**Product**
A right-handed, human-sized dexterous robot hand with five digits and a powered wrist, for mounting on a robot arm.

**Who needs it**
- University and company labs that study grasping and robot learning.
- They run hands for hours, crash them, and repair them on the bench.
- We are a specialist maker, selling direct and through robotics dealers. Volume: 200 a year.

**What it must do**
- 16 separately driven digit joints (three per finger, four in the thumb), plus the wrist.
- Finger joints close by at least 90°. Fingers spread 20° each way. The wrist bends 30° toward the palm and 55° back.
- Hold 1 kg in the palm for minutes, with the forearm in any position.
- Push 5 N with a straight fingertip for a few seconds.
- Go from open hand to fist in 0.5 s.
- Grip smooth objects, and pick a coin off a table.

**Size and mass**
- At most 370 mm from arm to fingertip, and 110 x 110 mm behind the wrist.
- Fingers at most 20 mm wide, thumb 23 mm.
- At most 1.5 kg.

**Fits to**
- Robot flange ISO 9409-1-50-4-M6: four M6 on a 50 mm circle, 31.5 H7 recess, 6 mm dowel.
- 12 V, 60 W adapter with a 5.5 x 2.1 plug. USB-C to the host.

**Use and care**
- Indoors, dry, 15 to 30 °C.
- 100,000 grasps before an overhaul.
- A knocked finger is back in service within minutes, without new parts.
- Adjustment and repair with hand tools.

**Cost**
Matters a lot: low to middle price for its class, so that a lab can buy several.

**Our means**
A small workshop with a lathe, CNC mill, laser cutter, filament and resin printers and a rubber casting bench. Suppliers for sheet metal, mouldings, castings, circuit boards, coatings and catalogue parts.

---

## What the brief asks of the drives

The wrist sets the hardest load. The palm's centre lies 51 mm beyond the wrist axis and 16 mm in front of it, a lever of 53 mm. One kilogram there asks 9.81 × 0.053 = 0.52 N m with the forearm level. The hand's own 0.22 kg, centred about 60 mm out, adds 0.13 N m, so the worst case is 0.65 N m, and more for a thick object, whose centre lies further out. With the forearm upright, the wrist's limited travel keeps it to about 0.51 N m.

A straight middle finger measures 39 + 44 = 83 mm from knuckle to tip. A 5 N push asks 0.42 N m of the knuckle.

## Where seventeen motors go

A small bus servo with its own gears, driver and encoder suits every digit joint: 34 x 20 x 23 mm, 23 g, 0.92 N m at stall, 65 rpm. The question is where to put sixteen of them.

| Choice | Taken | Set aside | Why it loses |
|---|---|---|---|
| Digit motors | Forearm, with tendons | Palm and fingers | The cases fill 250 cm³; a human palm of 85 x 75 x 30 mm has 190. One case is as wide as the widest finger allowed. Their 368 g would cost the wrist about 0.2 N m |
| Forearm layout | Two banks back to back, four rows of two | One bank of eight rows | Four more rows of 21.5 mm bring the length to 416 mm; the limit is 370 |
| Return motion | Two opposed tendons per joint | One tendon and a spring | The spring takes torque from every grasp, and opens the finger only weakly |
| Wrist drive | Servo below the pivot, with a belt | Servo on the pivot | Direct drive lasts at 0.60 N m against 0.65, and blocks the tendons' way |
| Digit joints | Bearings that snap into open seats | Shaft through a closed fork | A knock breaks the fork instead of releasing the link |

## A forearm built up from its middle

Depth from the centre plane outward is 7 of ladder, 23 of servo, 3 of horn, 10.4 of spool, 0.3 of gap, 2.5 of spool holder, 0.2 of gap and 1.6 of cover. That makes 48 mm, or 96 mm in all. Across, the servos end at 34.5, the ladder's posts at 36, the fans fill 37 to 44, and a 2.5 wall ends at 46.5: 93 mm in all.

Rows stand 21.5 apart, so the 20 mm spools have 1.5 between them. A tendon from the lowest row must pass the spools above it. It leaves its drum at 9.05 from the column's middle and enters the wrist housing at 15.2, so it passes the next axis at 9.05 + 6.15 × 21.5/88.5 = 10.5. Less half its thickness, it clears the 10 mm flange by 0.3.

## Tendons and their spools

The line winds at 9 mm on the spool and 7 mm at the joint. The joint gets 0.92 × 7/9.05 = 0.71 N m at stall, about 0.14 N m lasting, and 65 × 6 × 9/7 = 500°/s. Stall pulls 0.92/0.009 = 102 N. Braided UHMWPE line of 0.4 mm breaks at 300 N or more; a knot can halve that, so knotted ends are to be pull-tested.

Each spool is split. The lower half is screwed to the horn, and the upper half turns on a ratchet of 48 teeth, so slack comes out in steps of 2π × 9/48 = 1.2 mm without a new knot. An aluminium bar with four pegs carries the outer ends of each column.

The 32 tendons run through PTFE liners in curved channels in the palm and wrist housing. They cross the wrist between two hardened 3 mm pins close to its axis, so that bending the wrist hardly changes their length. Pairs of 2 mm pins guide them close to the axes of the digit joints that they pass on their way to an outer one.

## Joints that let go

Each outer link has two 4 mm stubs with 4 x 8 x 3 bearings. These snap into arc seats whose lips reach only 0.1 over each side (0.12 in the palm). The seats open away from the tendons' pull, so a grasp presses the bearings home while a wrench can lift them out. Stops lie 2° past the range at most joints, and the hand calibrates against its stops.

The stubs are the tightest section. At a finger's knuckle two tendons at stall, a little off the middle, put up to 113 N on one: 113 × 1.5 / 6.3 mm³ = 27 MPa. At the spread joint three tendons make it about 40 MPa, and a push at the fingertip adds to that. PLA breaks at about 50 MPa along its layers and sooner across them, which fixes how each link is printed. The stub's sharp shoulder and fatigue aren't in these sums, so its strength isn't shown: before release it needs a steel pin, or a lower current limit drawn from fatigue tests.

## A wrist with 32 lines through it

A larger servo (3.0 N m stall, 0.60 lasting, 77 rpm) drives pulleys of 20 and 28 teeth. That gives 0.60 × 1.4 = 0.84 N m lasting, and 330°/s. A cheaper servo of the same size lasts at 0.38, which gives 0.53 against the 0.65 needed: about 0.75 kg with the forearm level. Ten meshing teeth of a 6 mm wide AT3 GEN III belt carry 242 N, and the servo's stall would pull 3.0/0.00955 = 314 N. A current limit, stored in the servo before it is fitted, therefore holds it to 1.9 N m: 199 N on the belt, and a peak of 2.66 N m at the wrist. A 22 mm ball bearing in a slot presses on its back to set the tension. The palm turns on two 8 x 13 x 4 bearings in the housing's ears.

## Pieces at 200 hands a year

Moulds for this many different pieces would not pay back at 200 sets, and neither moulding nor milling makes 32 crossing, curved channels in one body. Printing needs no moulds and makes the channels.

| Pieces | Material | Process | What it asks of the shape |
|---|---|---|---|
| Digit links | PLA, solid | Filament printing | Layers along stubs and forks (the thumb's base link stands upright, for its slit) |
| Palm body, wrist housing | PLA | Printed upright | Channels six-sided, to print true at any slope |
| Motor tower, covers, back plate | PLA | Printed | The tower's nuts slide into open slots |
| Spools, ratchets, pulleys, carrier | PLA, solid | Printed flat | Sloped groove flanks; pawls bend along layers |
| Finger and palm skins | Silicone | Moulded | Must strip from a mandrel or mould |
| Spool holders | Aluminium 6061-T6 | Milled | Pegs from one side, countersink from the other |
| Arm plate | Aluminium 6061-T6 | Milled | h7 spigot, tapped posts |
| Interface and connector boards | FR4 | Etched, assembled | Square connector boards on pegs |

Servos, bearings, pins, belt, fans, magnets, liners and screws are bought.

## Power, data and air

All servos at lasting torque take about 3.5 A. At stall they would take over 16 A, so the controller shares out 4.6 A by current limits: five small servos may peak at once. One loom climbs the ladder from the interface board, with twelve drops to connector boards and one to the large servo. Bought leads run on to the small servos. Two 40 mm fans blow the same way, in through one side wall, through tunnels in the ladder, and out of the other.

## Putting it together and opening it again

1. Build each digit from the tip inward, thread it into the palm and snap it home.
2. Lower the palm with its belt into the wrist housing, slide the wrist servo into the loop, then fit the tensioner.
3. Fit fans, boards and servos in the tower, and screw on the wrist housing.
4. Wind the tendons, add upper spools and holders, then the back plate.
5. Bolt the arm plate to the robot, set the hand over it and drive four M3 screws from the sides. Magnets hold the covers.

Lifting a cover exposes eight spools for tensioning.

## Check against the brief

- **Joints:** met, 16 and the wrist.
- **Travel:** met. Knuckles close 100° and outer joints 107°, for 90°; spread is at least 25° each way, for 20°; the wrist bends 35° and 65°, for 30° and 55°. Some ends are reached only with neighbouring digits moved aside.
- **1 kg in the palm:** met at the wrist, which lasts at 0.84 N m against 0.65 with the forearm level and 0.51 upright. For thick objects the kilogram's lever may grow from 53 mm to (0.84 − 0.13)/9.81 = 72 mm. With the palm facing down, the fingers' hold is to be tested.
- **5 N at the fingertip:** to be tested. 0.71/0.083 = 8.6 N before friction in the liners; the spread joint's stubs need the same test.
- **Fist in 0.5 s:** to be tested. The knuckle's full 125° takes 0.25 s at no-load speed.
- **Smooth objects and coins:** to be tested. Silicone pads and hard nails are there for them.
- **Size:** met, 330 long of 370 and 93 x 96 of 110 x 110; fingers 17.4 wide of 20, thumb 18.6, and 20.8 at its root, of 23.
- **Mass:** met on paper, 1.3 kg against 1.5; the prints' infill decides, so the first hand is to be weighed.
- **Robot flange, plug and USB-C:** met, with four 6.5 holes on a 50 circle, a 31.5 h7 spigot, a 6 mm dowel hole, a 5.5 x 2.1 socket and a USB-C window.
- **60 W:** met at 4.6 × 12 = 55 W, or 57 with fans and board, but only while the controller keeps its current limits; every servo at stall would take three times as much.
- **100,000 grasps:** to be tested, chiefly line, liners and stubs.
- **15 to 30 °C:** to be tested. PLA softens near 60 °C and sits against warm servos, the wrist's outside the fans' stream. Their temperature limits must be set below that, or the pieces round them printed in a plastic that stands more heat.
- **Knocked finger, hand tools:** release force to be tested; tensioning and refitting need only hand tools.
- **Volume:** to be tested. Printing and short milling runs suit it, but the printers' hours are not yet counted.
- **Cost:** not costed. Prices for the seventeen servos and the printing hours must be added up before release.

Weak spots: with all four thumb servos at stall, the thumb root's lower stub sees about 67 MPa, more than PLA should bear. The controller must bar that case, with a limit that is still to be added: while more than two of them pull, each gets at most 60% of its stall torque, which would keep the stub to 0.6 × 67 = 40 MPa. The two that load it most, the root's and the spread joint's, put 92 + 75 = 167 N on it at full stall: 167 × 1.5 / 6.3 = 40 MPa as well, so this stub too needs the steel pin or lower limit. The belt's rating and stock length need the supplier's confirmation. There are no brakes: with the supply cut, only friction in the gears holds the grip. A kilogram could then drop on someone's foot, and a warning in a manual doesn't cure that. This stays open: the hand needs a brake or a back-up supply, and neither is in the model yet.

design.py (build123d, millimetres) builds the pieces and their assembly, and ends with product, the parts list, where each made piece names the folder of its shop programs. Its other words: bodies: what moves as one, the first standing still; joins: how the copies of a body hold; joints: a tree, each at 0 in the pose drawn; couples: gears, screws, belts and cables; cables: drawn only; order: each copy with the way it comes from, and how far; show: about six seconds of the product at work; yearly: how many are made in a year; spec: the ratings, loads, sizes and flows of such a product; drives: what moves each axis; tools: tool points with their payload. Part 1 of 3:

FILE: design.py
from collections import defaultdict, namedtuple
from functools import cache
from math import acos, asin, cos, degrees, exp, hypot, pi, radians, sin, sqrt, tan

from build123d import *


# ---------------------------------------------------------------- sizes

FIT = 0.2  # play between printed faces
BOND = 0.1  # play across a glued seat
TIGHT = 0.06  # interference of short liners and stretched skins, across
SNAP, PALM_SNAP, WRIST_SNAP = 0.1, 0.12, 0.15  # how far each lip of a seat reaches over its bearing; the solid links are the stiffest
LIP_W, LIP_LAND = 1.1, 0.4  # a lip runs so far from its seat's open edge, where the wall can spring, and is two layers high
END_PLAY = 0.3  # of a joint between its seats
BEARING = (4, 8, 3)  # MR84ZZ: bore, outside, width
WRIST_BEARING = (8, 13, 4)  # 8 x 13 x 4 ZZ
TENDON_D, TENDON_HOLE = 0.4, 1.2  # braided UHMWPE fishing line that breaks at 300 N or more
LINER_D, LINER_BORE, LINER_HOLE, SHORT_LINER = 1.5, 0.8, 1.6, 8  # PTFE tube
KNOT_D = 2.4  # pocket for a stopper knot
M2_HOLE, M3_HOLE, M4_HOLE = 2.4, 3.4, 4.5
M2_NUT, M3_NUT, M4_SQUARE_NUT = (4, 1.6), (5.5, 2.4), (7, 2.2)  # across flats, thick
M3_SINK = 6.8  # for ISO 10642
M2_COUNTERBORE = 4.5  # for ISO 4762

# Forearm
WIDTH, DEPTH, CORNER_R, SEAM_Z, SEAM_GAP = 93, 96, 17, 109, 0.3
COVER_WALL, SIDE_WALL, SIDE_Y = 1.6, 2.5, 22  # the covers meet the side walls at SIDE_Y
BASE_Z, DECK_Z, DECK_T = 9, 97, 2.6
SPINE_Y, SHELF_T, RIB_T = 7, 3, 1.1  # the ladder between the servo banks
POST_X, OUTER_POST_X, TUNNEL = 5, (32.4, 36), (9, 12)  # the cooling air crosses the posts by the tunnels
ROW_PITCH = 21.5
ROW_Z = [19.5 + ROW_PITCH * k for k in range(4)]
SHELF_Z = [z - ROW_PITCH / 2 for z in ROW_Z]
COLUMN_X = 25
RIM_X, RIM_Y = 40.5, 17  # the magnets' bosses
MAGNET, MAGNET_X, MAGNET_Z = (4, 3), 43.4, (14, 103)
FAN, FAN_T, FAN_HOLES, FAN_Z = 40, 7, 32, SHELF_Z[2]
FAN_LAND_R = 6  # the grille keeps two diameters from each of the fan's screws
LUG_X, LUG_Z, LUGS = (37.5, 43), 102.5, [(1, -9), (1, 9), (-1, 0)]  # side and y of the three wrist screws
TRUNK, TRUNK_W, TRUNK_DEEP = (7.9, 4.6), 5.4, 2  # x, y at which the bus loom climbs the ladder, and its groove in the base

# Arm plate, tool side of ISO 9409-1-50-4-M6; z = 0 is the spigot's end
PLATE, PLATE_Z, PLATE_R, PLATE_BORE = (86, 64), (3, 6), 24, 25
FLANGE_D, FLANGE_Z, FLANGE_PCD, FLANGE_HOLE, FLANGE_DOWEL = 63, 2.5, 50, 6.5, 6
SPIGOT_D = 31.5 - 0.02  # h7, for the robot's 31.5 H7 recess
FLANGE_COUNTERBORE = (11, 1)  # for DIN 7984 low heads
POST_T, POST_TOP, POST_HALF = 6, 11, {-1: 10, 1: 12}  # the posts that take the tower's screws; their unlike widths clock the hand
PLATE_SCREW_Y, PLATE_SCREW_Z = 6, 8

# Small servo and its spool, measured outward from the horn's face
SERVO, SERVO_NOSE, HORN_D, HORN_T, HORN_PCD = (34, 20, 23), 9.5, 16, 3, 12
SERVO_HOLES, SERVO_SOCKET, SOCKET_DEEP = [(-22.5, -8), (-22.5, 8)], (-7, 4.5), 6  # two sunk JST EH sockets
HORN_Y = SPINE_Y + SERVO[2] + HORN_T
SPOOL_R, DRUM_R, SPOOL_FLOOR = 10, 8.8, 1.5
LOWER_T, RATCHET_T, SPOOL_TOP = 3.8, 2.8, 10.4
GROOVE_W = (1.9, 6.4)  # middle of the lower and the upper groove
RATCHET_TEETH, TOOTH_TIP_R, TOOTH_ROOT_R = 48, 7.2, 7.8  # a click takes in 1.2 of line
PAWLS, PAWL_T, PAWL_OUT, PAWL_TURN, NOSE_R = 4, 0.7, 6.2, 38, 7.7  # its outer face lies PAWL_OUT from the axis, and looks PAWL_TURN clockwise of its dog
DOG_R, DOG_W, DOG_L, DOG_ANGLE, CORE_R = (3.6, 6.9), 2.6, 1.6, 45, 5.1  # the dogs key the ratchet to the lower spool
HUB_D, HUB_FLARE, RETAINER_SEAT = 6, 1.3, 5
SPOOL_PLAY = 0.2  # the upper spool turns on its ratchet with this end play, under the retaining screw's head and under the holder's collar
SPOOL_BEARING_W = SPOOL_TOP - SPOOL_PLAY - BEARING[2]
HOLDER_W, HOLDER_T, HOLDER_GAP, HOLDER_Z, HOLDER_SCREW_Z = 10, 2.5, 0.3, (0.5, SEAM_Z - 0.5), 5
HOLDER_Y = HORN_Y + SPOOL_TOP + HOLDER_GAP
HOLDER_FOOT = BEARING[2] + HOLDER_GAP
HOLDER_NUT_Y = 33.6
FAN_OUT = (15.2, 14, 12.5, 8)  # where each row's tendons enter the wrist housing, from the column's middle: each passes outside the flanges of the spools above its own
FAN_STAGGER = (0, 2.1, 0, 0)  # and from their groove's plane toward the ladder, which keeps a wall between the mouths

# Boards
LINK_BOARD, LINK_BOARD_T, LINK_PEG, LINK_PEG_D, LINK_X = 13.4, 1.2, (0, 4.7), 2, (-25.5, -11.9, 25.5)
LINK_SOCKETS, SOCKET_PITCH, PLUG_H = [(-0.3 + 4.8 * k, -1.4) for k in (-1, 0, 1)], 2.5, 8.1  # JST EH: middle pins, pitch, mated height
BUS_D, LEAD_D, FAN_WIRE_D = 1.5, 1.2, 0.9
BOARD, BOARD_T, BOARD_Z, BOARD_Y = (28, 60), 1.6, 56, 35.6
BOARD_HOLES, BOARD_R = [(-10.5, -9), (10.5, -9), (0, 26.5)], 1.5
USB_AT, PORT_X, FAN_PORT_X, INLET_AT, JACK_Z = (0, -1), 7, 7, (2.4, 19.5), 94.5
PORT_PEG = (4.6, 3)  # Micro-Fit 3.0 header: its peg's distance from the board's end, and its hole
LATCH_WINDOW = (7, 20)  # in the back plate, over each port's latch
BACK_PLATE_W, BACK_PLATE_Y, BACK_PLATE_SCREWS = 26, (44, 46), (HOLDER_SCREW_Z, 105)
SOCKET_NUT = (11, 2)  # across flats, thick
BACK_BOSS, BACK_BOSS_Z = (13, 7), JACK_Z + SOCKET_NUT[0] / 2 + 2 * FIT  # for the upper screw: wide, deep; it reaches down to the flat of the socket's nut

# Wrist housing: z, half width, half depth, corner radius
SHOULDER = [(SEAM_Z, WIDTH / 2, DEPTH / 2, CORNER_R), (115, 46.4, 47.4, 17), (121, 45.7, 45.4, 16.5), (126, 44.3, 42.4, 15),
            (131, 42, 38.5, 13), (136, 39.3, 33.6, 10.5), (141, 36.7, 27.8, 8), (146.5, 34.8, 20.5, 5)]
SCOOP, SCOOP_R = ((50, 29, 110), (28.5, 17, 166)), 6.4
WRIST_Z, EAR_X, EAR_TOP, TROUGH_R = 153, (27.3, 33.8), 158, 11.6
BARREL_R, WINDOW_X, YOKE_X = 10.4, (-17.6, 19.9), (-20.6, 27)
BOX_X, BOX_Y = 38, 26  # the part that reaches down round the large servo
BIG_SERVO, BIG_CORNER_R, BIG_NOSE, BIG_HORN_D, BIG_HORN_T, BIG_PCD = (46.5, 28.5, 34), 2.5, 11.25, 20.5, 2, 16
BIG_HORN_X, BIG_SCREW_Y, BIG_SCREW_UP, BIG_WALL = -12.5, 20, 11, 3
DRIVE = (BIG_SERVO[0] / 2 - BIG_NOSE, 116.6)  # y, z of the drive pulley: the belt has 1 of slack for its tensioner to take up
DRIVE_SLIDE = 10.2  # the drive goes in this far off its place, and slides along its axis into the belt
BELT_PITCH, BELT_L, BELT_W, BELT_T, BELT_X, PITCH_LINE = 3, 150, 6, 0.9, -23.8, 0.2  # AT3; BELT_T is its back over the pulleys' tips
TOOTH_GAP, TOOTH_DEEP, TOOTH_FLANK = 2.5, 1, 25  # the pulleys' gaps, AT3
DRIVE_TEETH, PALM_TEETH, PULLEY_W, PALM_HEX = 20, 28, 6.4, 13
DRIVE_SQUARE, SQUARE_L, SQUARE_ROOT_R, ROOT_RECESS = 10, 6.8, 0.5, (16, 0.6)  # the drive pulley's key, and the carrier's recess for its root
BIG_PEAK, BIG_LASTING, BIG_RPM = 1.9, 0.6, 77  # the large servo at its horn, N m; it would stall at 3.0, but its current limit spares the belt
PULLEY_PIN_D, PULLEY_PIN_L = 4.012, 16  # m6, tight in its bearing
CARRIER_T, CARRIER_GAP, BELT_GAP, BELT_ROOM_X, DRIVE_BEARING_X = 5.5, (1.2, 0.4), 0.5, (-EAR_X[0], -19.6), -27.6
BELT_ROOM_Y, BELT_ROOM_KNEE = (-13.3, 17.5, 22.8), 126  # front, back at the mouth, back below the knee
HOLLOW_SLOPE = 12  # the hollow under the palm runs out along the belt, as it lies with the wrist bent right back
IDLER_BEARING, SLEEVE_PLAY, SLEEVE_L = (8, 22, 7), 0.03, 7.4  # 608ZZ: an AT3 belt wants 20 or more on its back
IDLER_UP, IDLER_SEAT_X = 13, -35.5  # the tensioner, along the line of centres
IDLER_OUT, IDLER_SLOT = 18.7, (17.4, 22.9)  # across it: as set, and the ends of its slot
ROW_PITCH_X, ROW_START_X, ROW_Y, ROW_UP, ROW_ANGLE = 2.3, -16.7, 1.6, 5.5, 46  # the two tendon rows at the wrist
WRIST_PINS, WRIST_PIN_X = ((-1.9, 0.7), (1.7, 1.2)), -29  # y, z: set toward the palm, so that what a tendon wraps it gains in its span

# Palm: z, left, right, front, back, fullness
PALM_ROWS = [(164.5, -31, 28, -12.6, 9.8, 5), (168, -33.2, 29.5, -13.6, 11, 5), (177, -34.3, 30.6, -14, 11.5, 5), (186, -37.2, 32.8, -14, 11.8, 5),
             (195, -40.4, 35, -14, 11.8, 5), (204, -44, 36, -14, 11.6, 5), (212, -46.2, 35, -14, 11.2, 5), (220, -45.8, 34, -14, 10.9, 5), (228, -44, 33, -14, 10.6, 5), (236, -42, 32, -14, 10.3, 5)]
THENAR_ROWS = [(164.8, 1, 27, -22.5, 0, 2.4), (167.5, 2, 28.8, -25.5, 1, 2.4), (173, 4.5, 30, -27.5, 1, 2.4), (180, 7, 30.5, -28.3, 1, 2.4), (188, 8, 30.5, -28.3, 1, 2.4)]
PAD_Y, PAD_T, PAD_MIDDLE = -12, 3.6, (-10, 204)
PAD_OUTLINE = [(2.4, 238.9), (8.8, 237), (14.4, 233.2), (20.9, 231.9), (26, 230.2), (27.6, 224), (26, 218.5), (20.3, 216.6), (17, 210.8), (11.7, 201),
               (7, 191.8), (9.3, 188), (10.3, 183), (8.4, 174), (5.2, 168.5), (-2, 166.3), (-13, 165.8), (-23.5, 167), (-29, 171), (-31.1, 180.6),
               (-33.6, 191.4), (-38.3, 202.2), (-41.7, 211), (-41.2, 218.2), (-36.5, 222), (-29.1, 224.2), (-23.9, 227.2), (-17.9, 231.5), (-13.6, 232.5), (-8.8, 232.6), (-3.7, 236.6)]
PAD_EDGE = [(-10, 165.6), (-1.6, 165.9), (5.6, 168.2), (8.9, 173.9), (10.8, 183), (9.8, 190), (-10, 190)]  # where the ball of the thumb meets it
PAD_MOUNDS = [(-24, 184, 13, 3.6), (1, 177, 12, 5.5), (-28, 213, 11, 1.4), (8, 224, 14, 1.2)]  # x, z, spread, height
PAD_STUDS, STUD_D, STUD_HEAD, STUD_L = [(-33, 205), (-24, 174), (0, 173), (-17, 219), (3, 226), (23, 222)], 3, 3.8, 3.2

# Digit joints
TONGUE_R, WIND_R, FLEX_HALF, SPREAD_HALF, THUMB_SPREAD_HALF = 7.8, 7, 3.8, 4, 5.5
COLLAR_D, COLLAR_T = 5, 0.2  # shoulder for the inner ring
GROOVE_X, SLIT_X, SLIT_W = 1.6, -0.4, 1.2
THUMB_GROOVE_X = 2.4  # the thumb's spread groove and its knots lie on the pad's side, clear of the tendons that pass toward the back
GUIDE_R, GUIDE_GAP, EXIT_Y = 0.6, 2.8, 4  # guide pins: beyond the axis, apart; tendon mouths in a fork
GUIDE_PIN, BASE_PIN, THUMB_PIN, BASE_PIN_Z = 4, 8, 24, 3.6  # lengths of the 2 mm pins; those of a finger's base link lie past its stubs
BOSS_R, SOCKET_FLOOR, HORN = 8, -8.6, [(3.2, -3.1), (5.2, -5.3), (7.5, -4.2)]
SPREAD_WRAP, SPREAD_KNOT = 110, 8  # a spread tendon leaves its groove at this angle from the link's foot, for a knot so far on
KNUCKLE_RANGE, OUTER_RANGE, WRIST_RANGE = (-25, 100), (-15, 107), (-65, 35)
STOP_PAST = 2  # the hand calibrates by running each joint against its stops, which lie this far past its range
STOP_LUG, STOP_GAP = (25, 50), 0.3  # the lugs in a fork, by their angles from its floor toward its back, and their play
TRACK_R, TRACK_DEEP = 4.4, 0.8  # the lugs' tracks in a tongue's flanks
SPREAD_STOP_Y = 3.2  # the ribs between a base link's horns leave this half width to the tendons

# half width, disc radius, shank (half width, front, back), skin (front, back, end on the back), knuckle on the base link (y, z)
Size = namedtuple("Size", "half disc shank skin knuckle")
FINGER = Size(8.7, 8, (6.7, -5, 6.4), (-9.2, 8.2, 6), (0, 20))
THUMB = Size(9.3, 9, (7.2, -5.6, 7), (-9.6, 9.2, 5), (6, 24.5))

# Fingertip skins: z, half width, front, back, fullness; then the nail's tip (y, z), tilt, width and length
Tip = namedtuple("Tip", "rows nail")
LONG_TIP = Tip([(4, 8.3, -5, 7.9, 3.4), (9, 8.3, -6.7, 7.9, 3.4), (14, 8.1, -8.2, 7.5, 3.2), (19, 7.8, -8.4, 6.6, 3), (24, 7.7, -9, 4.9, 2.8), (29, 7.7, -11.2, 2.6, 2.6),
                (33.5, 7.6, -12.7, 0.3, 2.4), (37.5, 6.9, -13, -1.9, 2.3), (40.5, 5.5, -12.2, -3.6, 2.2), (42.3, 3.6, -10.9, -5, 2), (43.1, 1.4, -9, -6.6, 2)], (-5.2, 44, 27, 10, 10))
SHORT_TIP = Tip([(4, 7.9, -5, 7.7, 3.4), (8.5, 7.9, -6.4, 7.7, 3.4), (13, 7.7, -7.7, 7.1, 3.2), (17, 7.5, -7.9, 6.2, 3), (21, 7.3, -8.5, 4.7, 2.8), (25, 7.2, -10.1, 2.8, 2.6),
                 (28.5, 7, -11.1, 1, 2.4), (31.8, 6.3, -11.2, -0.8, 2.3), (34.4, 5, -10.5, -2.4, 2.2), (36, 3.3, -9.3, -3.8, 2), (36.8, 1.3, -7.6, -5.3, 2)], (-3.9, 37.7, 27, 9, 9))
THUMB_TIP = Tip([(3, 9.3, -5.4, 9.3, 3.4), (7, 9.3, -6.4, 9.2, 3.4), (11, 9.3, -8, 8.6, 3.2), (15, 9.2, -9.4, 7.5, 3), (19, 8.9, -9.8, 5.9, 2.7),
                 (22.5, 8.2, -9.1, 4.2, 2.5), (25.5, 6.7, -7.6, 2.6, 2.3), (27.5, 4.4, -5.6, 1.2, 2.1), (28.5, 1.6, -3, -0.6, 2)], (1, 29.4, 27, 12, 11))
NAIL_T = 2.4

# spread axis, turn about z, neutral and drawn lean toward the thumb, spread range, proximal length, piece names, tip
Finger = namedtuple("Finger", "at yaw splay lean spread length proximal distal tip")
FINGERS = {"index": Finger((24.4, 0, 218), -3, 5, -1, (-30, 25), 37, "Index finger", "Finger", LONG_TIP),
           "middle": Finger((3, 1, 227), 0, 0, -1.3, (-27, 27), 39, "Finger", "Finger", LONG_TIP),
           "ring": Finger((-17.9, 0, 220), 5, -4, -2.6, (-27, 27), 39, "Finger", "Finger", LONG_TIP),
           "little": Finger((-37.3, -1.5, 211), 12, -10, -1, (-30, 30), 31, "Little finger", "Little finger", SHORT_TIP)}

# Thumb: the root axis leans toward x and back; the spread axis crosses in front of it
ROOT_AT, ROOT_LEAN, ROOT_BACK, ROOT_HALF, ROOT_W = (28, -16.8, 191.4), 32, 14, 15.8, 10.4
SPREAD_AT, CHEEK_R, ROOT_END_T, ROOT_PIN_Y, POCKET_R = (-8, -2), 6.5, 3.6, 1.4, 11.6
ROOT_RANGE, THUMB_SPREAD_RANGE, THUMB_LENGTH = (-45, 33), (-18, 55), 31
ROOT_NEUTRAL, SPREAD_NEUTRAL = -8, 42
ROOT_BACK_Y, ROOT_STOP, ROOT_STOP_Z = 3.2, [(6.8, 0), (11.4, 0), (9.6, 4.6)], (-11.8, -7.3)  # the root link's back, and the rib in the palm that stops it
ROOT_DIMPLES, DIMPLE_D = [(-10.4, -5.6), (-5.6, -10)], 1.8  # y, z on the root link's outer cheek
THUMB_POSE = (-18, -13, 29, 12)

CHANNELS = {"thumb": {"spread": (9, 16), "knuckle": (10, 15), "outer": (11, 14), "root": (12, 13)},
            "index": {"spread": (23, 18), "knuckle": (19, 22), "outer": (20, 21)},
            "middle": {"spread": (24, 17), "knuckle": (4, 5), "outer": (28, 29)},
            "ring": {"spread": (32, 25), "knuckle": (31, 26), "outer": (27, 30)},
            "little": {"spread": (1, 8), "knuckle": (2, 7), "outer": (6, 3)}}
SOCKET_HOLES = {"spread": ((-5.4, 0), (5.4, 0)), "knuckle": ((1.2, -2.2), (1.2, 2.2)), "outer": ((-1.2, -1.4), (-1.2, 1.4))}  # x, y in a finger's socket
POCKET_HOLES = {"spread": ((0, -8.4), (0, 5)), "knuckle": ((-1.2, -5.4), (1.2, 2)), "outer": ((1.2, -3.2), (-1.2, -0.2)), "root": ((-2.5, -13.2), (2.5, -13.2))}  # x, z behind the thumb's root

# Control points of each lined channel, by its number; they keep 0.5 of wall between channels and bends over R6
PALM_BENDS = {
    1: ((-20.5, -1.5, 173.5), (-28, -1.5, 180.5), (-32, -2, 187.5)), 2: ((-18, -3, 173.5), (-23, -5, 181.5), (-29, -4.5, 188.5)),
    3: ((-15, -0.5, 173.5), (-24, 0.5, 181), (-31, 1, 187.5)), 4: ((-12.5, -6, 178), (-3.5, -7, 188), (0.5, -2.5, 199.5)),
    5: ((-10.5, -9.5, 175), (-0.5, -2.5, 189), (1, 0, 198.5)), 6: ((-7, 3, 174), (-21, -4.5, 180), (-29, 0.5, 186)),
    7: ((-5, -1.5, 174.5), (-19, -2, 182.5), (-26.5, 0.5, 187.5)), 8: ((-2.5, -2, 175.5), (-14.5, -2.5, 181), (-23, -1, 188)),
    9: ((2.5, -3, 170), (10.5, -5, 174), (18.5, 0.5, 174.5)), 10: ((5.5, 0, 170), (11, -0.5, 174.5), (19, 1, 178)),
    11: ((8, -0.5, 170.5), (15, -0.5, 173), (23.5, 0.5, 177.5)), 12: ((9.5, -1.5, 167), (14, -1.5, 169), (17.5, -3, 172.5)),
    13: ((12, -3.5, 166.5), (16.5, -2, 169.5), (21.5, -3.5, 171)), 14: ((16, 0.5, 169.5), (21.5, 0.5, 173.5), (24.5, 3.5, 179.5)),
    15: ((19, -2.5, 170), (23.5, 0, 174.5), (28.5, 1.5, 180.5)), 16: ((22.5, 0.5, 170), (24.5, 4, 176.5), (29.5, 3, 183.5)),
    17: ((21.5, 8.5, 176.5), (16, 9.5, 187.5), (11.5, 4, 199)), 18: ((17.5, 4, 175), (20.5, 3, 184.5), (25, 1, 192.5)),
    19: ((15, 2, 175), (19.5, 1.5, 184), (22.5, 0, 192.5)), 20: ((13, 4, 175.5), (16.5, 0, 184), (20.5, -2, 192.5)),
    21: ((10.5, 4, 175), (14, 5.5, 184.5), (17, 4, 194)), 22: ((8, 2.5, 176), (13, 1, 186), (20.5, 1, 193)),
    23: ((5.5, 1, 175), (11, 1, 184.5), (14.5, 0.5, 193.5)), 24: ((1.5, 2, 177.5), (0.5, 3.5, 188.5), (-1.5, 2.5, 199.5)),
    25: ((-0.5, 0, 175.5), (-6.5, -2.5, 185), (-9, -0.5, 195)), 26: ((-3, 4.5, 176.5), (-2, 6.5, 186), (-12, 3, 194.5)),
    27: ((-4, -1, 175.5), (-9.5, -1, 185.5), (-14.5, 3.5, 195.5)), 28: ((-7, 6.5, 178.5), (-6.5, -1, 188), (-0.5, -1, 200)),
    29: ((-10, 6, 177), (-4.5, 12, 188.5), (-1, 4.5, 199)), 30: ((-11, 2.5, 176), (-12.5, 3.5, 185), (-17, 2.5, 194.5)),
    31: ((-14.5, 3, 175.5), (-15, 3, 185), (-15.5, -5.5, 194.5)), 32: ((-17, 2, 175.5), (-18.5, 2.5, 185), (-20.5, 0, 194.5)),
}
WRIST_BENDS = {
    1: ((-37.5, 37, 131), (-14, 41, 139.5)), 2: ((-33, 32.5, 126), (-13, 28, 135)), 3: ((-29, 38.5, 128.5), (-13, 19.5, 127.5)),
    4: ((-25, 37, 127), (-11, 24.5, 133)), 5: ((-15.5, 32, 127.5), (-9, 22.5, 135.5)), 6: ((-13, 32.5, 129.5), (-7, 20.5, 134.5)),
    7: ((-9.5, 29.5, 131), (-4.5, 23, 134.5)), 8: ((-7.5, 32.5, 127), (-2, 22.5, 135)), 9: ((8, 34.5, 126), (3, 22.5, 133)),
    10: ((10, 32, 125.5), (5.5, 21.5, 136.5)), 11: ((13.5, 32.5, 127.5), (8, 22.5, 132.5)), 12: ((15, 34.5, 126), (10.5, 22.5, 133)),
    13: ((27, 32.5, 128), (14.5, 23, 134.5)), 14: ((30.5, 32.5, 128), (17, 24, 137)), 15: ((31.5, 31, 128.5), (20, 23, 135)),
    16: ((36, 32.5, 128.5), (23.5, 22.5, 135)), 17: ((36, -34.5, 127), (24.5, -23.5, 132.5)), 18: ((33.5, -31.5, 124), (21.5, -26, 133)),
    19: ((31, -34, 124.5), (19, -25, 131.5)), 20: ((27.5, -35, 126.5), (15.5, -23.5, 132.5)), 21: ((15.5, -32, 127.5), (11, -22, 135.5)),
    22: ((14.5, -33, 128), (8.5, -21.5, 134.5)), 23: ((10.5, -29, 128), (6.5, -24, 137)), 24: ((8, -32, 127.5), (4, -22, 135.5)),
    25: ((-7.5, -34.5, 126), (-1.5, -22.5, 133)), 26: ((-10.5, -33, 125.5), (-4, -24, 133)), 27: ((-13.5, -34.5, 127.5), (-6.5, -22, 132)),
    28: ((-15, -34.5, 126), (-9, -23, 133)), 29: ((-27, -31.5, 126), (-13, -22.5, 132)), 30: ((-30.5, -33, 122), (-15.5, -22.5, 135.5)),
    31: ((-32.5, -31, 123), (-18.5, -23, 136)), 32: ((-35.5, -31, 127), (-22.5, -22, 133)),
}

# ---------------------------------------------------------------- features that many pieces use

ADD, CUT, KEEP = Mode.ADD, Mode.SUBTRACT, Mode.INTERSECT
SIDES = (-1, 1)
LOW = (Align.CENTER, Align.CENTER, Align.MIN)


def polar(r, angle):
    return r * cos(radians(angle)), r * sin(radians(angle))


def block(xs, ys, zs, mode=ADD):
    """A box between two values on each axis."""
    with Locations((min(xs), min(ys), min(zs))):
        Box(*(abs(b - a) for a, b in (xs, ys, zs)), align=Align.MIN, mode=mode)


def rod(a, b, d, mode=CUT):
    """A round hole or boss from a to b."""
    way = Vector(b) - Vector(a)
    add(Solid.make_cylinder(d / 2, way.length, Plane(a, z_dir=way)), mode=mode)


def sunk_hole(way, depth):
    """The hole of a countersunk M3 screw that goes in along way."""
    r, rim = M3_HOLE / 2, M3_SINK / 2
    profile = Plane.XZ * outline([(0, 0), (rim, 0), (r, rim - r), (r, depth), (0, depth)]).face()
    add(Solid.revolve(profile, 360, Axis.Z).moved(Plane((0, 0, 0), z_dir=way).location), mode=CUT)


def outline(points=(), discs=(), blends=None):
    """A sketch of one polygon and of discs (u, v, radius); blends: the radii of its corners, by their numbers."""
    with BuildSketch() as sketch:
        if points:
            turn = sum(a[0] * b[1] - a[1] * b[0] for a, b in zip(points, [*points[1:], points[0]]))
            Polygon(*(points if turn > 0 else points[::-1]), align=None)
        for k, r in (blends or {}).items():
            fillet(sketch.vertices().sort_by_distance(points[k])[0], r)
        for u, v, r in discs:
            with Locations((u, v)):
                Circle(r)
    return sketch.sketch


def prism(sketch, axis, span, mode=ADD, at=Location()):
    """Extrudes a sketch along "x" (drawn in y, z), "y" (x, z) or "z" (x, y) over span."""
    plane = {"x": Plane.YZ.offset(min(span)), "y": Plane.XZ.offset(-max(span)), "z": Plane.XY.offset(min(span))}[axis]
    plane = Plane(at * plane.location)
    add(extrude(plane * sketch, abs(span[1] - span[0]), dir=plane.z_dir, mode=Mode.PRIVATE), mode=mode)


def hexagon(flats, turn=0, at=(0, 0)):
    return outline([tuple(Vector(at) + Vector(polar(flats / sqrt(3), turn + 60 * k)))[:2] for k in range(6)])


def square(flats):
    """Standing on a corner."""
    return outline([polar(flats / sqrt(2), 90 * k) for k in range(4)])


def rounded(width, depth, r, at=(0, 0)):
    with BuildSketch() as sketch:
        with Locations(at):
            RectangleRounded(width, depth, r)
    return sketch.sketch


def turned(profile, mode=ADD):
    """Revolves a profile of (r, z) about z."""
    revolve(Plane.XZ * outline(profile), Axis.Z, mode=mode)


def ring_curve(points):
    return Wire([Edge.make_spline([Vector(p) for p in points], periodic=True, parameters=list(range(len(points) + 1)))])


def even(rows, count):
    """Rows at even steps, on curves that pass through the given ones and never overshoot them."""
    steps = [hypot(b[0] - a[0], max(abs(v - u) for u, v in zip(a[1:5], b[1:5]))) for a, b in zip(rows, rows[1:])]
    rates = [[(v - u) / h for u, v in zip(a, b)] for a, b, h in zip(rows, rows[1:], steps)]
    slopes = [rates[0], *([2 * p * q / (p + q) if p * q > 0 else 0 for p, q in zip(a, b)] for a, b in zip(rates, rates[1:])), rates[-1]]
    for i in range(count):
        s, k = i * sum(steps) / (count - 1), 0
        while k < len(steps) - 1 and s > steps[k]:
            s, k = s - steps[k], k + 1
        t, h = s / steps[k], steps[k]
        yield [(1 + 2 * t) * (1 - t) ** 2 * a + t * (1 - t) ** 2 * h * p + t * t * (3 - 2 * t) * b + t * t * (t - 1) * h * q
               for a, b, p, q in zip(rows[k], rows[k + 1], slopes[k], slopes[k + 1])]


def sculpted(rows, steps=24, count=12):
    """A smooth solid through rows (z, left, right, front, back, fullness); fullness 2 is an ellipse, 5 nearly square."""
    sections = []
    for z, x0, x1, y0, y1, n in even(rows, count):
        ways = [polar(1, 90 + 360 * k / steps) for k in range(steps)]
        ways = [(u / s, v / s) for u, v in ways for s in [(abs(u) ** n + abs(v) ** n) ** (1 / n)]]
        sections.append(ring_curve([((x0 + x1 + u * (x1 - x0)) / 2, (y0 + y1 + v * (y1 - y0)) / 2, z) for u, v in ways]))
    return Solid.make_loft(sections)


def stubs(half, bearing=BEARING, at=Location(), collar=COLLAR_D):
    """Two bearing stubs along x, each behind a shoulder for the inner ring."""
    r, end = bearing[0] / 2, half + COLLAR_T + bearing[2] - 0.1
    profile = outline([(half - 0.5, 0), (half - 0.5, collar / 2), (half + COLLAR_T, collar / 2), (half + COLLAR_T, r), (end - 0.3, r), (end, r - 0.3), (end, 0)])
    stub = Solid.revolve(profile.face(), 360, Axis.X)
    add([stub.moved(at), stub.moved(at * Rot(0, 0, 180))])


def seat_outline(bearing, reach, flare, snap):
    """An arc seat whose lips let the bearing snap in from above."""
    r = bearing[1] / 2
    lip = sqrt(r * r - (r - snap) ** 2)
    side = [(r - snap, 0), (r - snap, lip + LIP_LAND), *([(r + FIT, lip + 0.8), (r + FIT + flare, lip + 0.8)] if flare else [(r + FIT, lip + 2)]), (r + FIT + flare, reach)]
    return outline(side + [(-u, v) for u, v in side[::-1]], [(0, 0, r)])


def seats(half, at=Location(), bearing=BEARING, reach=12, flare=0, snap=SNAP):
    """The two seats of a fork about x, for a tongue of that half width; their floors are relieved for the inner rings."""
    floor = half + COLLAR_T + bearing[2] + END_PLAY / 2
    with Locations(at, at * Rot(0, 0, 180)):
        prism(seat_outline(bearing, reach, flare, snap), "x", (half, floor), CUT)
        block((half + COLLAR_T + LIP_W, floor), (-bearing[1] / 2, bearing[1] / 2), (0, bearing[1] / 2), CUT)  # behind the lips the mouth is as wide as the bearing
        rod((floor, 0, 0), (floor + FIT, 0, 0), sum(bearing[:2]) / 2)


def spot(frame, point):
    return (frame * Pos(point)).position


def heading(frame, way):
    return (spot(frame, way) - frame.position).normalized()


# ---------------------------------------------------------------- frames

X_TO_Y, X_TO_Z = Rot(0, 0, 90), Rot(0, -90, 0)
ROOT_FRAME = Pos(ROOT_AT) * Rot(0, ROOT_LEAN, 0) * Rot(-ROOT_BACK, 0, 0)
ROOT_MIDDLE = ROOT_FRAME * Rot(0, 0, ROOT_NEUTRAL + sum(ROOT_RANGE) / 2)
THUMB_SWING = tuple(SPREAD_NEUTRAL + a - 90 for a in THUMB_SPREAD_RANGE)


def socket_frame(finger, lean):
    return Pos(finger.at) * Rot(0, 0, finger.yaw) * Rot(0, lean, 0)


def link_frames(digit):
    """Where each link of a digit stands: origin on its own axis, z along it, -y its pad."""
    if digit == "thumb":
        root = ROOT_FRAME * Rot(0, 0, ROOT_NEUTRAL + THUMB_POSE[0])
        base = root * Pos(0, *SPREAD_AT) * Rot(SPREAD_NEUTRAL + THUMB_POSE[1], 0, 0) * Rot(0, 0, -90)
        proximal = base * Pos(0, *THUMB.knuckle) * Rot(THUMB_POSE[2], 0, 0)
        return {"root": root, "base": base, "proximal": proximal, "distal": proximal * Pos(0, 0, THUMB_LENGTH) * Rot(THUMB_POSE[3], 0, 0)}
    finger = FINGERS[digit]
    base = socket_frame(finger, finger.lean)
    proximal = base * Pos(0, *FINGER.knuckle)
    return {"base": base, "proximal": proximal, "distal": proximal * Pos(0, 0, finger.length)}


GUIDE = Pos(SLIT_X, 0, GUIDE_R)  # the gap between a tongue's guide pins: tendons that cross there keep their length as the joint bends


def mouths(size, y, z):
    """Where a joint's flexor and extensor leave the floor of its fork."""
    return [(y + s * EXIT_Y, z - sqrt((TONGUE_R + 0.5) ** 2 - EXIT_Y**2)) for s in SIDES]


# ---------------------------------------------------------------- digits


def tongue(half, neck, at=Location()):
    """The disc that carries a link's bearings, with its neck (front, back, top)."""
    front, back, top = neck
    prism(outline([(front, 0), (back, 0), (back, top), (front, top)], [(0, 0, TONGUE_R)]), "x", (-half, half), at=at)
    stubs(half, at=at)


def tendon_groove(x, half, at=Location()):
    """The groove that the joint's own tendon winds in; it runs on through the neck to the knot pocket."""
    r = WIND_R - TENDON_D / 2
    profile = outline([(x - 0.4, r), (x + 0.4, r), (x + 0.7, r + 0.6), (x + 0.7, TONGUE_R + 0.2), (x - 0.7, TONGUE_R + 0.2), (x - 0.7, r + 0.6)])
    add(Solid.revolve(profile.face(), 360, Axis.X).moved(at * Rot(-90, 0, 0)), mode=CUT)
    rod(spot(at, (x - KNOT_D / 2 + 0.2, 0, WIND_R)), spot(at, (half + 0.1, 0, WIND_R)), KNOT_D)


def passing_slit(swing, pin, at=Location(), wider=0, margin=8):
    """The fan through which outer tendons cross the joint, and the slots in which its two guide pins slide up to the axis."""
    reach, side, r = TONGUE_R + 1.5, GUIDE_GAP / 2, 1 + BOND / 2
    gap = [(-side, GUIDE_R), (-1, GUIDE_R + 2.4), (1, GUIDE_R + 2.4), (side, GUIDE_R)]
    fan = [polar(reach, -90 - swing[0] + margin - (swing[1] - swing[0] + 2 * margin) * k / 4) for k in range(5)]
    middle, half = SLIT_X + wider / 2, (SLIT_W + wider) / 2
    prism(outline(gap + fan), "x", (middle - half, middle + half), CUT, at)
    for y in (-side, side):
        slot = outline([(y - r, GUIDE_R), (y + r, GUIDE_R), (y + r, -reach), (y - r, -reach)], [(y, GUIDE_R, r)])
        prism(slot, "x", (middle - (pin + BOND) / 2, middle + (pin + BOND) / 2), CUT, at)


def stop_sector(first, last, r):
    """Beyond r from a joint's axis, between two angles from its -z."""
    return outline([(0, 0), *(polar(2 * TONGUE_R, first - 90 + (last - first) * k / 4) for k in range(5))]) - outline(discs=[(0, 0, r)])


def stop_tracks(swing, half=FLEX_HALF, at=Location()):
    # The tracks in which a fork's lugs run; their ends are the joint's stops
    track = stop_sector(STOP_LUG[0] - swing[1] - STOP_PAST, STOP_LUG[1] - swing[0] + STOP_PAST, TRACK_R)
    for s in SIDES:
        prism(track, "x", (s * (half - TRACK_DEEP), s * (half + COLLAR_T)), CUT, at)


def tongue_room(room, half, at):
    """Cuts a fork's room for a tongue, but for a lug in each corner of its floor."""
    between = half - TRACK_DEEP + STOP_GAP
    prism(room, "x", (-between, between), CUT, at)
    for s in SIDES:
        prism(room - stop_sector(*STOP_LUG, TRACK_R + STOP_GAP), "x", (s * between, s * (half + STOP_GAP)), CUT, at)


def cheeks(size, at, neck, blends=None):
    """A fork's outline with rounded edges: the joint's disc at (y, z) on a neck."""
    with BuildPart() as part:
        prism(outline(neck, [(*at, size.disc)], blends), "x", (-size.half, size.half))
        fillet([e for f in part.faces().filter_by(Axis.X) for e in f.edges()], 0.9)
    return part.part


def fork(size, at):
    """Opens a fork for the next link's tongue, and cuts the seats of its bearings."""
    here, r = Pos(0, *at), TONGUE_R + 0.5
    tongue_room(outline([(-14, -10), (-5, -6.8), (0, 0), (5, -5), (14, -5), (14, 14), (-14, 14)], [(0, 0, r)]), FLEX_HALF, here)
    seats(FLEX_HALF, here)


def joint_room(size, z, way, knuckle=False):
    """What a skin leaves free round a joint: its disc, and a bevel on the pad's side that closes at full flexion."""
    bevel = [(-16, 19), (-3.3, 8.6)] if size is THUMB and knuckle else [(-16, 21.5), (-size.disc * 0.7, size.disc * 0.95)]
    edge = [*bevel, (0, 0), (size.disc / 2, size.skin[2]), (16, size.skin[2]), (16, -12), (-16, -12)]
    return outline([(y, z + way * v) for y, v in edge], [(0, z, size.disc + 0.4)])


def base_ways(size):
    """From the spread joint's guide pins to the knuckle: flexor, extensor, and the way of the outer joint's pair."""
    y, z = size.knuckle
    if size is THUMB:
        starts = [Vector(0, 0, GUIDE_R + 2)] * 3
    else:
        starts = [Vector(x, v, BASE_PIN_Z + 1) for x, v in ((0.3, -1.7), (0.3, 1.7), (-0.2, 0))]
    ends = [Vector(GROOVE_X, *m) for m in mouths(size, y, z)] + [Vector(SLIT_X, y, z - TONGUE_R - 0.5)]
    return list(zip(starts, ends))


def liner_frame(start, end):
    way = (end - start).normalized()
    return Plane(end - way * (SHORT_LINER + 0.3), z_dir=way).location


def base_passages(size):
    flexor, extensor, passing = base_ways(size)
    for start, end in (flexor, extensor):
        frame = liner_frame(start, end)
        rod(start - heading(frame, (0, 0, 1)), spot(frame, (0, 0, 1)), TENDON_HOLE)
        rod(frame.position, spot(frame, (0, 0, SHORT_LINER + 1.5)), LINER_D - TIGHT)
    way = (passing[1] - passing[0]).normalized()
    rod(passing[0] - way, passing[1] + way, SLIT_W)


def spread_hole(side):
    """Where a spread tendon leaves its groove, and its knot."""
    c, s = polar(1, SPREAD_WRAP)
    start = Vector(side * s, 0, -c) * WIND_R
    return start, start + Vector(side * c, 0, s) * SPREAD_KNOT


@cache
def make_finger_base_link():
    y, z = FINGER.knuckle
    half = FINGER.half
    side = [(0, -3.8), (2, -3.4), *HORN, (half - 0.7, 0), (half - 0.4, 7), (half + 0.1, 15), (half + 0.1, 30)]
    front = outline(side + [(-u, v) for u, v in side[:0:-1]])
    with BuildPart() as part:
        add(cheeks(FINGER, (y, z), [(-6, 5.8), (7.2, 5.8), (7.8, z), (-4.6, z), (-4.6, 15), (-6, 10.5)]))
        rod((0, -10, 0), (0, 10, 0), 2 * BOSS_R + 0.8)
        block((-half, half), (-SPREAD_HALF, SPREAD_HALF), (-TONGUE_R, 11))
        prism(front, "y", (-10, 10), KEEP)
        stubs(SPREAD_HALF, at=X_TO_Y)
        fork(FINGER, (y, z))
        prism(outline([(-3, -4.5), (3, -4.5), (1, 2), (1, BASE_PIN_Z + 1), (-1, BASE_PIN_Z + 1), (-1, 2)]), "y", (-2.4, 2.4), CUT)
        base_passages(FINGER)
        for s in SIDES:  # the guide pins, and the round groove in which each spread tendon winds
            rod((s * GUIDE_GAP / 2, -SPREAD_HALF - 0.1, BASE_PIN_Z), (s * GUIDE_GAP / 2, SPREAD_HALF + 0.1, BASE_PIN_Z), 2 + BOND)
            sector = [(s * u, v) for u, v in (polar(14, a - 90) for a in (30, 70, SPREAD_WRAP))]
            prism(outline([(0, 0), *sector]) - outline(discs=[(0, 0, WIND_R - TENDON_D / 2)]), "y", (-TENDON_HOLE / 2, TENDON_HOLE / 2), CUT)
            start, knot = spread_hole(s)
            way = (knot - start).normalized()
            rod(start + (s * 0.2, 0, 0), knot, TENDON_HOLE - 0.2)
            rod(knot - way, knot + way * 3, KNOT_D - 0.2)
    return part.part


@cache
def make_thumb_base_link():
    y, z = THUMB.knuckle
    half, root = THUMB.half, THUMB_SPREAD_HALF
    with BuildPart() as part:
        add(cheeks(THUMB, (y, z), [(-root, 3), (root, 3), (root, 11), (y + 6.5, z - 6), (y - 6.6, z - 3.6), (-root, 11)], {2: 7, 5: 25}))
        prism(outline([(-half - 0.1, 40), (-half - 0.1, 16), (-4.6, 5), (-4.6, 2), (6, 2), (half + 0.1, 5), (half + 0.1, 40)]), "y", (-20, 20), KEEP)
        tongue(root, (-5.5, 4.6, 8), X_TO_Y)
        fork(THUMB, (y, z))
        tendon_groove(THUMB_GROOVE_X, root, X_TO_Y * Rot(0, 0, 180))
        stop_tracks(THUMB_SWING, root, X_TO_Y)
        passing_slit(THUMB_SWING, BASE_PIN, X_TO_Y, wider=-2 * SLIT_X, margin=26)  # the tendons come in spread along the root's pins
        base_passages(THUMB)
    return part.part


def shank_section(size, less=0):
    half, front, back = size.shank
    return rounded(2 * half - less, back - front - less, 2.6, (0, (front + back) / 2))


def proximal_ways(size, length):
    start = spot(GUIDE, (0, 0, 1.6))
    return [(start, Vector(0, *m)) for m in mouths(size, 0, length)]


@cache
def proximal_link(size, length):
    half, front, back = size.shank
    with BuildPart() as part:
        prism(shank_section(size), "z", (size.skin[2], length - size.disc / 2))
        prism(joint_room(size, 0, 1, True), "x", (-half - 1, half + 1), CUT)
        tongue(FLEX_HALF, (front, back, size.disc + 2))
        add(cheeks(size, (0, length), []))
        fork(size, (0, length))
        tendon_groove(GROOVE_X, FLEX_HALF)
        passing_slit(KNUCKLE_RANGE, GUIDE_PIN)
        stop_tracks(KNUCKLE_RANGE)
        for start, end in proximal_ways(size, length):
            rod(start, end + (end - start).normalized() * 1.5, TENDON_HOLE)
    return part.part


def make_finger_proximal_link():
    return proximal_link(FINGER, FINGERS["middle"].length)


def make_index_finger_proximal_link():
    return proximal_link(FINGER, FINGERS["index"].length)


def make_little_finger_proximal_link():
    return proximal_link(FINGER, FINGERS["little"].length)


def make_thumb_proximal_link():
    return proximal_link(THUMB, THUMB_LENGTH)

def proximal_body(size, length):
    front, back, end = size.skin
    half = [(end - 1, 0, 3.6), (size.disc, 0, 2.9), (size.disc + 2.4, 0.1, 1.6), (size.disc + 4.6, 0.2, 0.6)]  # z, waist, fall of the pad toward the joint
    rows = half + [(length / 2, 0.3, 0.1 if length > 32 else 0.3)] + [(length - z, dx, dy) for z, dx, dy in half[::-1]]
    return sculpted([(z, -size.half + 0.1 + dx, size.half - 0.1 - dx, front + dy, back, 3.8) for z, dx, dy in rows])


@cache
def proximal_skin(size, length):
    with BuildPart() as part:
        add(proximal_body(size, length))
        prism(joint_room(size, 0, 1, True), "x", (-12, 12), CUT)
        prism(joint_room(size, length, -1), "x", (-12, 12), CUT)
        prism(shank_section(size, TIGHT), "z", (0, length), CUT)
    return part.part


def make_finger_proximal_skin():
    return proximal_skin(FINGER, FINGERS["middle"].length)


def make_index_finger_proximal_skin():
    return proximal_skin(FINGER, FINGERS["index"].length)


def make_little_finger_proximal_skin():
    return proximal_skin(FINGER, FINGERS["little"].length)


def make_thumb_proximal_skin():
    return proximal_skin(THUMB, THUMB_LENGTH)


def tip_body(tip):
    return sculpted([(z, -half, half, front, back, n) for z, half, front, back, n in tip.rows], count=20)


def tip_core(tip, less=0):
    # The printed bone inside a fingertip
    wall = 2 + less / 2
    return sculpted([(z - 1, wall - half, half - wall, min(front + 2.8, -4.4) + less / 2, back + 0.5 - wall, n) for z, half, front, back, n in tip.rows[:-2]])


def nail_frame(tip):
    return Pos(0, *tip.nail[:2]) * Rot(tip.nail[2], 0, 0)


def nail_outline(tip):
    width, length = tip.nail[3:]
    with BuildSketch() as sketch:
        with Locations((0, -length / 2)):
            Rectangle(width, length)
        fillet(sketch.vertices().group_by(Axis.Y)[-1], width * 0.48)
        fillet(sketch.vertices().group_by(Axis.Y)[0], 2.5)
    return sketch.sketch


def nail(tip):
    crown = tip.nail[3] * 1.1
    with BuildPart() as part:
        prism(nail_outline(tip), "y", (-NAIL_T, 1), at=nail_frame(tip))
        prism(outline(discs=[(0, -crown, crown)]), "z", (-20, 2), KEEP, nail_frame(tip))
    return part.part


@cache
def distal_link(thumb, short=False):
    size, tip = (THUMB, THUMB_TIP) if thumb else (FINGER, SHORT_TIP if short else LONG_TIP)
    with BuildPart() as part:
        add(tip_core(tip))
        prism(joint_room(size, 0, 1), "x", (-12, 12), CUT)
        tongue(FLEX_HALF, (-3.8, 4.8, size.disc + 2))
        add(nail(tip))
        tendon_groove(0, FLEX_HALF)
        stop_tracks(OUTER_RANGE)
    return part.part


@cache
def distal_skin(thumb, short=False):
    size, tip = (THUMB, THUMB_TIP) if thumb else (FINGER, SHORT_TIP if short else LONG_TIP)
    with BuildPart() as part:
        add(tip_body(tip))
        prism(joint_room(size, 0, 1), "x", (-12, 12), CUT)
        add(tip_core(tip, TIGHT), mode=CUT)
        prism(nail_outline(tip), "y", (-NAIL_T, 4), CUT, nail_frame(tip))
    return part.part


def make_finger_distal_link():
    return distal_link(False)


def make_little_finger_distal_link():
    return distal_link(False, True)


def make_thumb_distal_link():
    return distal_link(True)


def make_finger_distal_skin():
    return distal_skin(False)


def make_little_finger_distal_skin():
    return distal_skin(False, True)


def make_thumb_distal_skin():
    return distal_skin(True)


ROOT_GROOVE = Pos(0, 0, ROOT_END_T / 2 - ROOT_HALF) * Rot(90, 0, 0) * Rot(0, 0, -90)  # x down the root axis, z toward the thumb


@cache
def make_thumb_root_link():
    y, z = SPREAD_AT
    inner, seat = ROOT_HALF - ROOT_END_T, Pos(0, y, z) * Rot(90, 0, 0)
    with BuildPart() as part:
        prism(outline([(ROOT_BACK_Y, -inner), (ROOT_BACK_Y, ROOT_HALF), (-3.4, ROOT_HALF), (-4.6, inner - 2), (y - CHEEK_R * 0.7, z + CHEEK_R * 0.7), (y - CHEEK_R * 0.7, z - CHEEK_R * 0.7), (-6.5, -inner)],
                      [(y, z, CHEEK_R)]), "x", (-ROOT_W, ROOT_W))
        fillet([e for f in part.faces().filter_by(Axis.X) for e in f.edges()], 0.8)
        prism(outline([(-6.5, 3), (-3.6, 5.8), (3.6, 5.8), (6.5, 3)]), "z", (-inner, ROOT_HALF))
        rod((0, 0, -ROOT_HALF), (0, 0, -inner + 0.2), 2 * TONGUE_R, ADD)
        stubs(ROOT_HALF, at=X_TO_Z)
        tongue_room(outline([(v - z, y - u) for u, v in ((0.1, -inner + 1), (0.1, inner), (-20, inner), (-20, -inner + 1))]), THUMB_SPREAD_HALF, seat)
        seats(THUMB_SPREAD_HALF, seat)
        # the tendons' slit; its two pins are laid in from behind, close to the root's axis
        side, r = GUIDE_GAP / 2, 1 + BOND / 2
        block((-side - 0.7, side + 0.7), (-1, ROOT_PIN_Y), (inner - THUMB_PIN - BOND, inner), CUT)
        bed = outline([(-side - r, ROOT_PIN_Y), (side + r, ROOT_PIN_Y), (side + r, ROOT_PIN_Y + r), (6, 6.2), (-6, 6.2), (-side - r, ROOT_PIN_Y + r)], [(s * side, ROOT_PIN_Y, r) for s in SIDES])
        prism(bed, "z", (inner - THUMB_PIN - BOND, inner), CUT)
        tendon_groove(0, ROOT_END_T / 2, ROOT_GROOVE)
        with Locations([(ROOT_W, *at) for at in ROOT_DIMPLES]):
            rod((-0.6, 0, 0), (0, 0, 0), DIMPLE_D)
    return part.part


# ---------------------------------------------------------------- palm

TENDONS = {n: (digit, joint, k) for digit, joints in CHANNELS.items() for joint, pair in joints.items() for k, n in enumerate(pair)}
WRIST_FRAME = Pos(0, 0, WRIST_Z)


def row_place(n):
    """x of tendon n at the wrist, and the side of the forearm that it runs to; the rows alternate, and cross between the pins."""
    return (ROW_START_X + ROW_PITCH_X * (n - 1), 1) if n <= 16 else (ROW_START_X + ROW_PITCH_X * (32.5 - n), -1)


def spool_place(n):
    """Side, column and row of tendon n's spool, the hand on which it leaves it, and its groove (0 lower, 1 upper)."""
    side, k = row_place(n)[1], n - 1 if n <= 16 else 32 - n
    hand = -1 if k % 8 < 4 else 1
    return side, -1 if k < 8 else 1, min(k % 8, 7 - k % 8), hand, int(hand * side < 0)


def palm_ends(n):
    """Both mouths of a palm channel, each with the way it runs there."""
    (x, side), (digit, joint, k) = row_place(n), TENDONS[n]
    start = Vector(x, -side * ROW_Y, WRIST_Z + ROW_UP), Vector(0, 0, 1)
    if digit == "thumb":
        u, v = POCKET_HOLES[joint][k]
        return *start, spot(ROOT_MIDDLE, (u, sqrt(POCKET_R**2 - u * u), v)), heading(ROOT_MIDDLE, (0, -1, 0.25))
    frame = socket_frame(FINGERS[digit], FINGERS[digit].splay)
    return *start, spot(frame, (*SOCKET_HOLES[joint][k], SOCKET_FLOOR)), heading(frame, (0, 0, 1))


def wrist_ends(n):
    (x, side), (_, column, row, hand, groove) = row_place(n), spool_place(n)
    out = Vector(0, side * sin(radians(ROW_ANGLE)), -cos(radians(ROW_ANGLE)))
    start = Vector(column * COLUMN_X + hand * FAN_OUT[row], side * (HORN_Y + GROOVE_W[groove] - FAN_STAGGER[row]), SEAM_Z)
    return start, Vector(0, 0, 1), Vector(x, 0, WRIST_Z) + out * TROUGH_R, -out


def channel(ends, bends):
    """A channel's centre line, 1 past each mouth, as its liner is trimmed."""
    start, first, end, last = ends
    lead = (end - start).length / 7
    return Edge.make_bezier(start - first, start + first * lead, *bends, end - last * lead, end + last)


@cache
def palm_channel(n):
    return channel(palm_ends(n), PALM_BENDS[n])


@cache
def wrist_channel(n):
    return channel(wrist_ends(n), WRIST_BENDS[n])


def channels(centre_line):
    """Six-sided, so that they print true at any slope and touch their liners along lines only."""
    section = hexagon(LINER_HOLE, 90).face()
    return Compound([Solid.sweep(Plane(line @ 0, x_dir=(1, 0, 0), z_dir=line % 0) * section, line) for line in map(centre_line, TENDONS)])


def pad_front(x, z):
    return PAD_T + sum(high * exp(-((x - u) ** 2 + (z - v) ** 2) / spread**2) for u, v, spread, high in PAD_MOUNDS)


def pad_ring(scale, rise, level=False):
    u, v = PAD_MIDDLE
    points = [(u + (x - u) * scale, v + (z - v) * scale) for x, z in PAD_OUTLINE]
    fade = 0.4 * (1 - scale) ** 2
    for _ in range(10):  # the outline's notches fade toward the middle
        points = [[q + (p + r - 2 * q) * fade for p, q, r in zip(*three)] for three in zip(points[-1:] + points, points, points[1:] + points[:1])]
    return ring_curve([(x, PAD_Y - rise * pad_front(*(PAD_MIDDLE if level else (x, z))), z) for x, z in points])


def pad_body():
    rings = [(1, 0), (0.99, 0.36), (0.965, 0.68), (0.925, 0.9), (0.87, 0.99), (0.78, 1), (0.66, 1), (0.52, 1), (0.38, 1), (0.24, 1)]
    return Solid.make_loft([pad_ring(*r) for r in rings] + [pad_ring(0.1, 1, True)])


def stud(x, z, more=0):
    """A stud of the palm skin, or with more its hole."""
    r, head = STUD_D / 2, STUD_HEAD / 2
    profile = outline([(0, -0.5), (r, -0.5), (r, 1.2), (head, 1.6), (head, 2.2), (r - 0.3, STUD_L + more), (0, STUD_L + more)])
    return Solid.revolve(profile.face(), 360, Axis.Y).moved(Pos(x, PAD_Y, z))


@cache
def make_palm_skin():
    with BuildPart() as part:
        add(pad_body())
        add([stud(*at) for at in PAD_STUDS])
    return part.part


def finger_socket(name):
    """The room in which a base link's shoulders swing, the slot for its tongue, and the seats."""
    finger = FINGERS[name]
    frame = socket_frame(finger, finger.splay)
    flanks = [[tuple(Vector(s * u, v).rotate(Axis.Z, -s * swing))[:2] for u, v in ((8.7, 5.4), (9.2, 15), (9.2, 40))]
              for s, swing in ((1, 1 - finger.spread[0]), (-1, 1 + finger.spread[1]))]
    if name in ("index", "little"):  # the palm's edge falls away outside these two
        k = int(name == "little")
        u, v = flanks[k][0]
        flanks[k] = [(u, v), (2.4 * u, v - 6), (2.4 * u, 40)]
    top = flanks[0] + flanks[1][::-1]
    prism(outline(top) - outline(discs=[(0, 0, BOSS_R)]), "y", (-18, 18), CUT, frame)
    walls = [[*([(s * 14, SOCKET_FLOOR), (s * 14, 3)] if name in open_side else [(s * 7, SOCKET_FLOOR), (s * 9.7, -3), flank[0]]), (s * 8, 12)]
             for s, open_side, flank in zip((1, -1), (("middle", "index"), ("middle", "ring", "little")), flanks)]  # open toward a lower neighbour
    floor = walls[0] + walls[1][::-1]
    prism(outline(floor), "y", (-SPREAD_HALF - 0.3, SPREAD_HALF + 0.3), CUT, frame)
    seats(SPREAD_HALF, frame * X_TO_Y, reach=9, flare=5, snap=PALM_SNAP)
    root, tip = map(Vector, HORN[:2])  # the horns' inner faces stop on two ribs
    faces = [[tuple(Vector(s * p.X, p.Y).rotate(Axis.Z, swing - s * STOP_PAST))[:2] for p in (root + (tip - root) * t for t in (0.1, 1.6))] for s, swing in zip((1, -1), finger.spread)]
    for s in SIDES:
        prism(outline(faces[0] + faces[1][::-1]), "y", (s * SPREAD_STOP_Y, s * (SPREAD_HALF + 0.4)), at=frame)


@cache
def palm_blank():
    top = ROOT_HALF + 0.3
    with BuildPart() as part:
        add(sculpted(PALM_ROWS, 32))
        block((-60, 60), (-30, PAD_Y), (WRIST_Z, 250), CUT)
        add([stud(*at, FIT) for at in PAD_STUDS], mode=CUT)
        r = tip_r(PALM_TEETH) + BELT_T + BELT_GAP  # room for the belt's back
        prism(outline([(0, 0), (r, 0), (r, r), (0, r)], [(0, 0, r)]), "x", (-WIDTH / 2, YOKE_X[0]), CUT, WRIST_FRAME * Rot(-HOLLOW_SLOPE, 0, 0))
        with BuildPart():  # the ball of the thumb stands beside the palm skin
            add(sculpted(THENAR_ROWS, 12))
            prism(outline(PAD_EDGE), "y", (-40, PAD_Y + 0.5), CUT)
        with BuildPart() as web:  # between thumb and index finger; it carries the root's upper bearing
            with BuildSketch(Plane(ROOT_FRAME).offset(top - 1)):
                Polygon((-5.4, -4.2), (6.6, -4.2), (7, 7), (-1, 19), (-14, 17), (-14, 7), (-7, 3), align=None)
                fillet(vertices(), 3)
            extrude(amount=7.5)
            fillet(web.faces().sort_by(Axis(ROOT_AT, heading(ROOT_FRAME, (0, 0, 1))))[-1].edges(), 2.5)
        with BuildPart():  # the yoke, with a hexagon for the pulley
            prism(outline([(-BARREL_R, 0), (BARREL_R, 0), (8.6, 12.5), (-11, 12.5)], [(0, 0, BARREL_R)]), "x", YOKE_X, at=WRIST_FRAME)
            prism(hexagon(PALM_HEX), "x", (-YOKE_X[1], YOKE_X[0]), at=WRIST_FRAME)
            stubs(EAR_X[0], WRIST_BEARING, WRIST_FRAME, 9.4)
            front, back = WRIST_PINS  # the window's roof comes down in two saddles, which back the pins from end to end
            slit = [front, (front[0] + 0.3, front[1] + 1.6), (-2.6, ROW_UP - 1.5), (-2.6, ROW_UP), (2.6, ROW_UP), (2.6, ROW_UP - 1.5), (back[0], back[1] + 1.6), back]
            prism(outline([(-13, -13), (-13, 4.4), (-3.4, 0.2), *slit, (3.2, 0.8), (8.5, ROW_UP), (13, ROW_UP), (13, -13)]), "x", WINDOW_X, CUT, WRIST_FRAME)
            with Locations([(0, y, WRIST_Z + z) for y, z in WRIST_PINS]):
                rod((-40, 0, 0), (WRIST_PIN_X + 50, 0, 0), 3 + BOND / 2)
        # the pocket in which the thumb's root link swings
        prism(outline([(-6.4, 9.4), (-18.2, 0.4), (-18.2, -30), (30, -30), (30, 6.4), (9.4, 6.4)], [(0, 0, POCKET_R)]), "z", (-top, top), CUT, ROOT_FRAME)
        seats(ROOT_HALF, ROOT_FRAME * Rot(90, 0, 0) * X_TO_Y, reach=14, snap=PALM_SNAP)
        prism(outline(ROOT_STOP), "z", ROOT_STOP_Z, at=ROOT_FRAME * Rot(0, 0, ROOT_NEUTRAL + ROOT_RANGE[1] + STOP_PAST) * Pos(0, ROOT_BACK_Y))
        for name in FINGERS:
            finger_socket(name)
    return part.part


@cache
def make_palm_body():
    with BuildPart() as part:
        add(palm_blank().cut(channels(palm_channel)))
    return part.part


# ---------------------------------------------------------------- wrist drive

DRIVE_FRAME = Pos(0, *DRIVE)
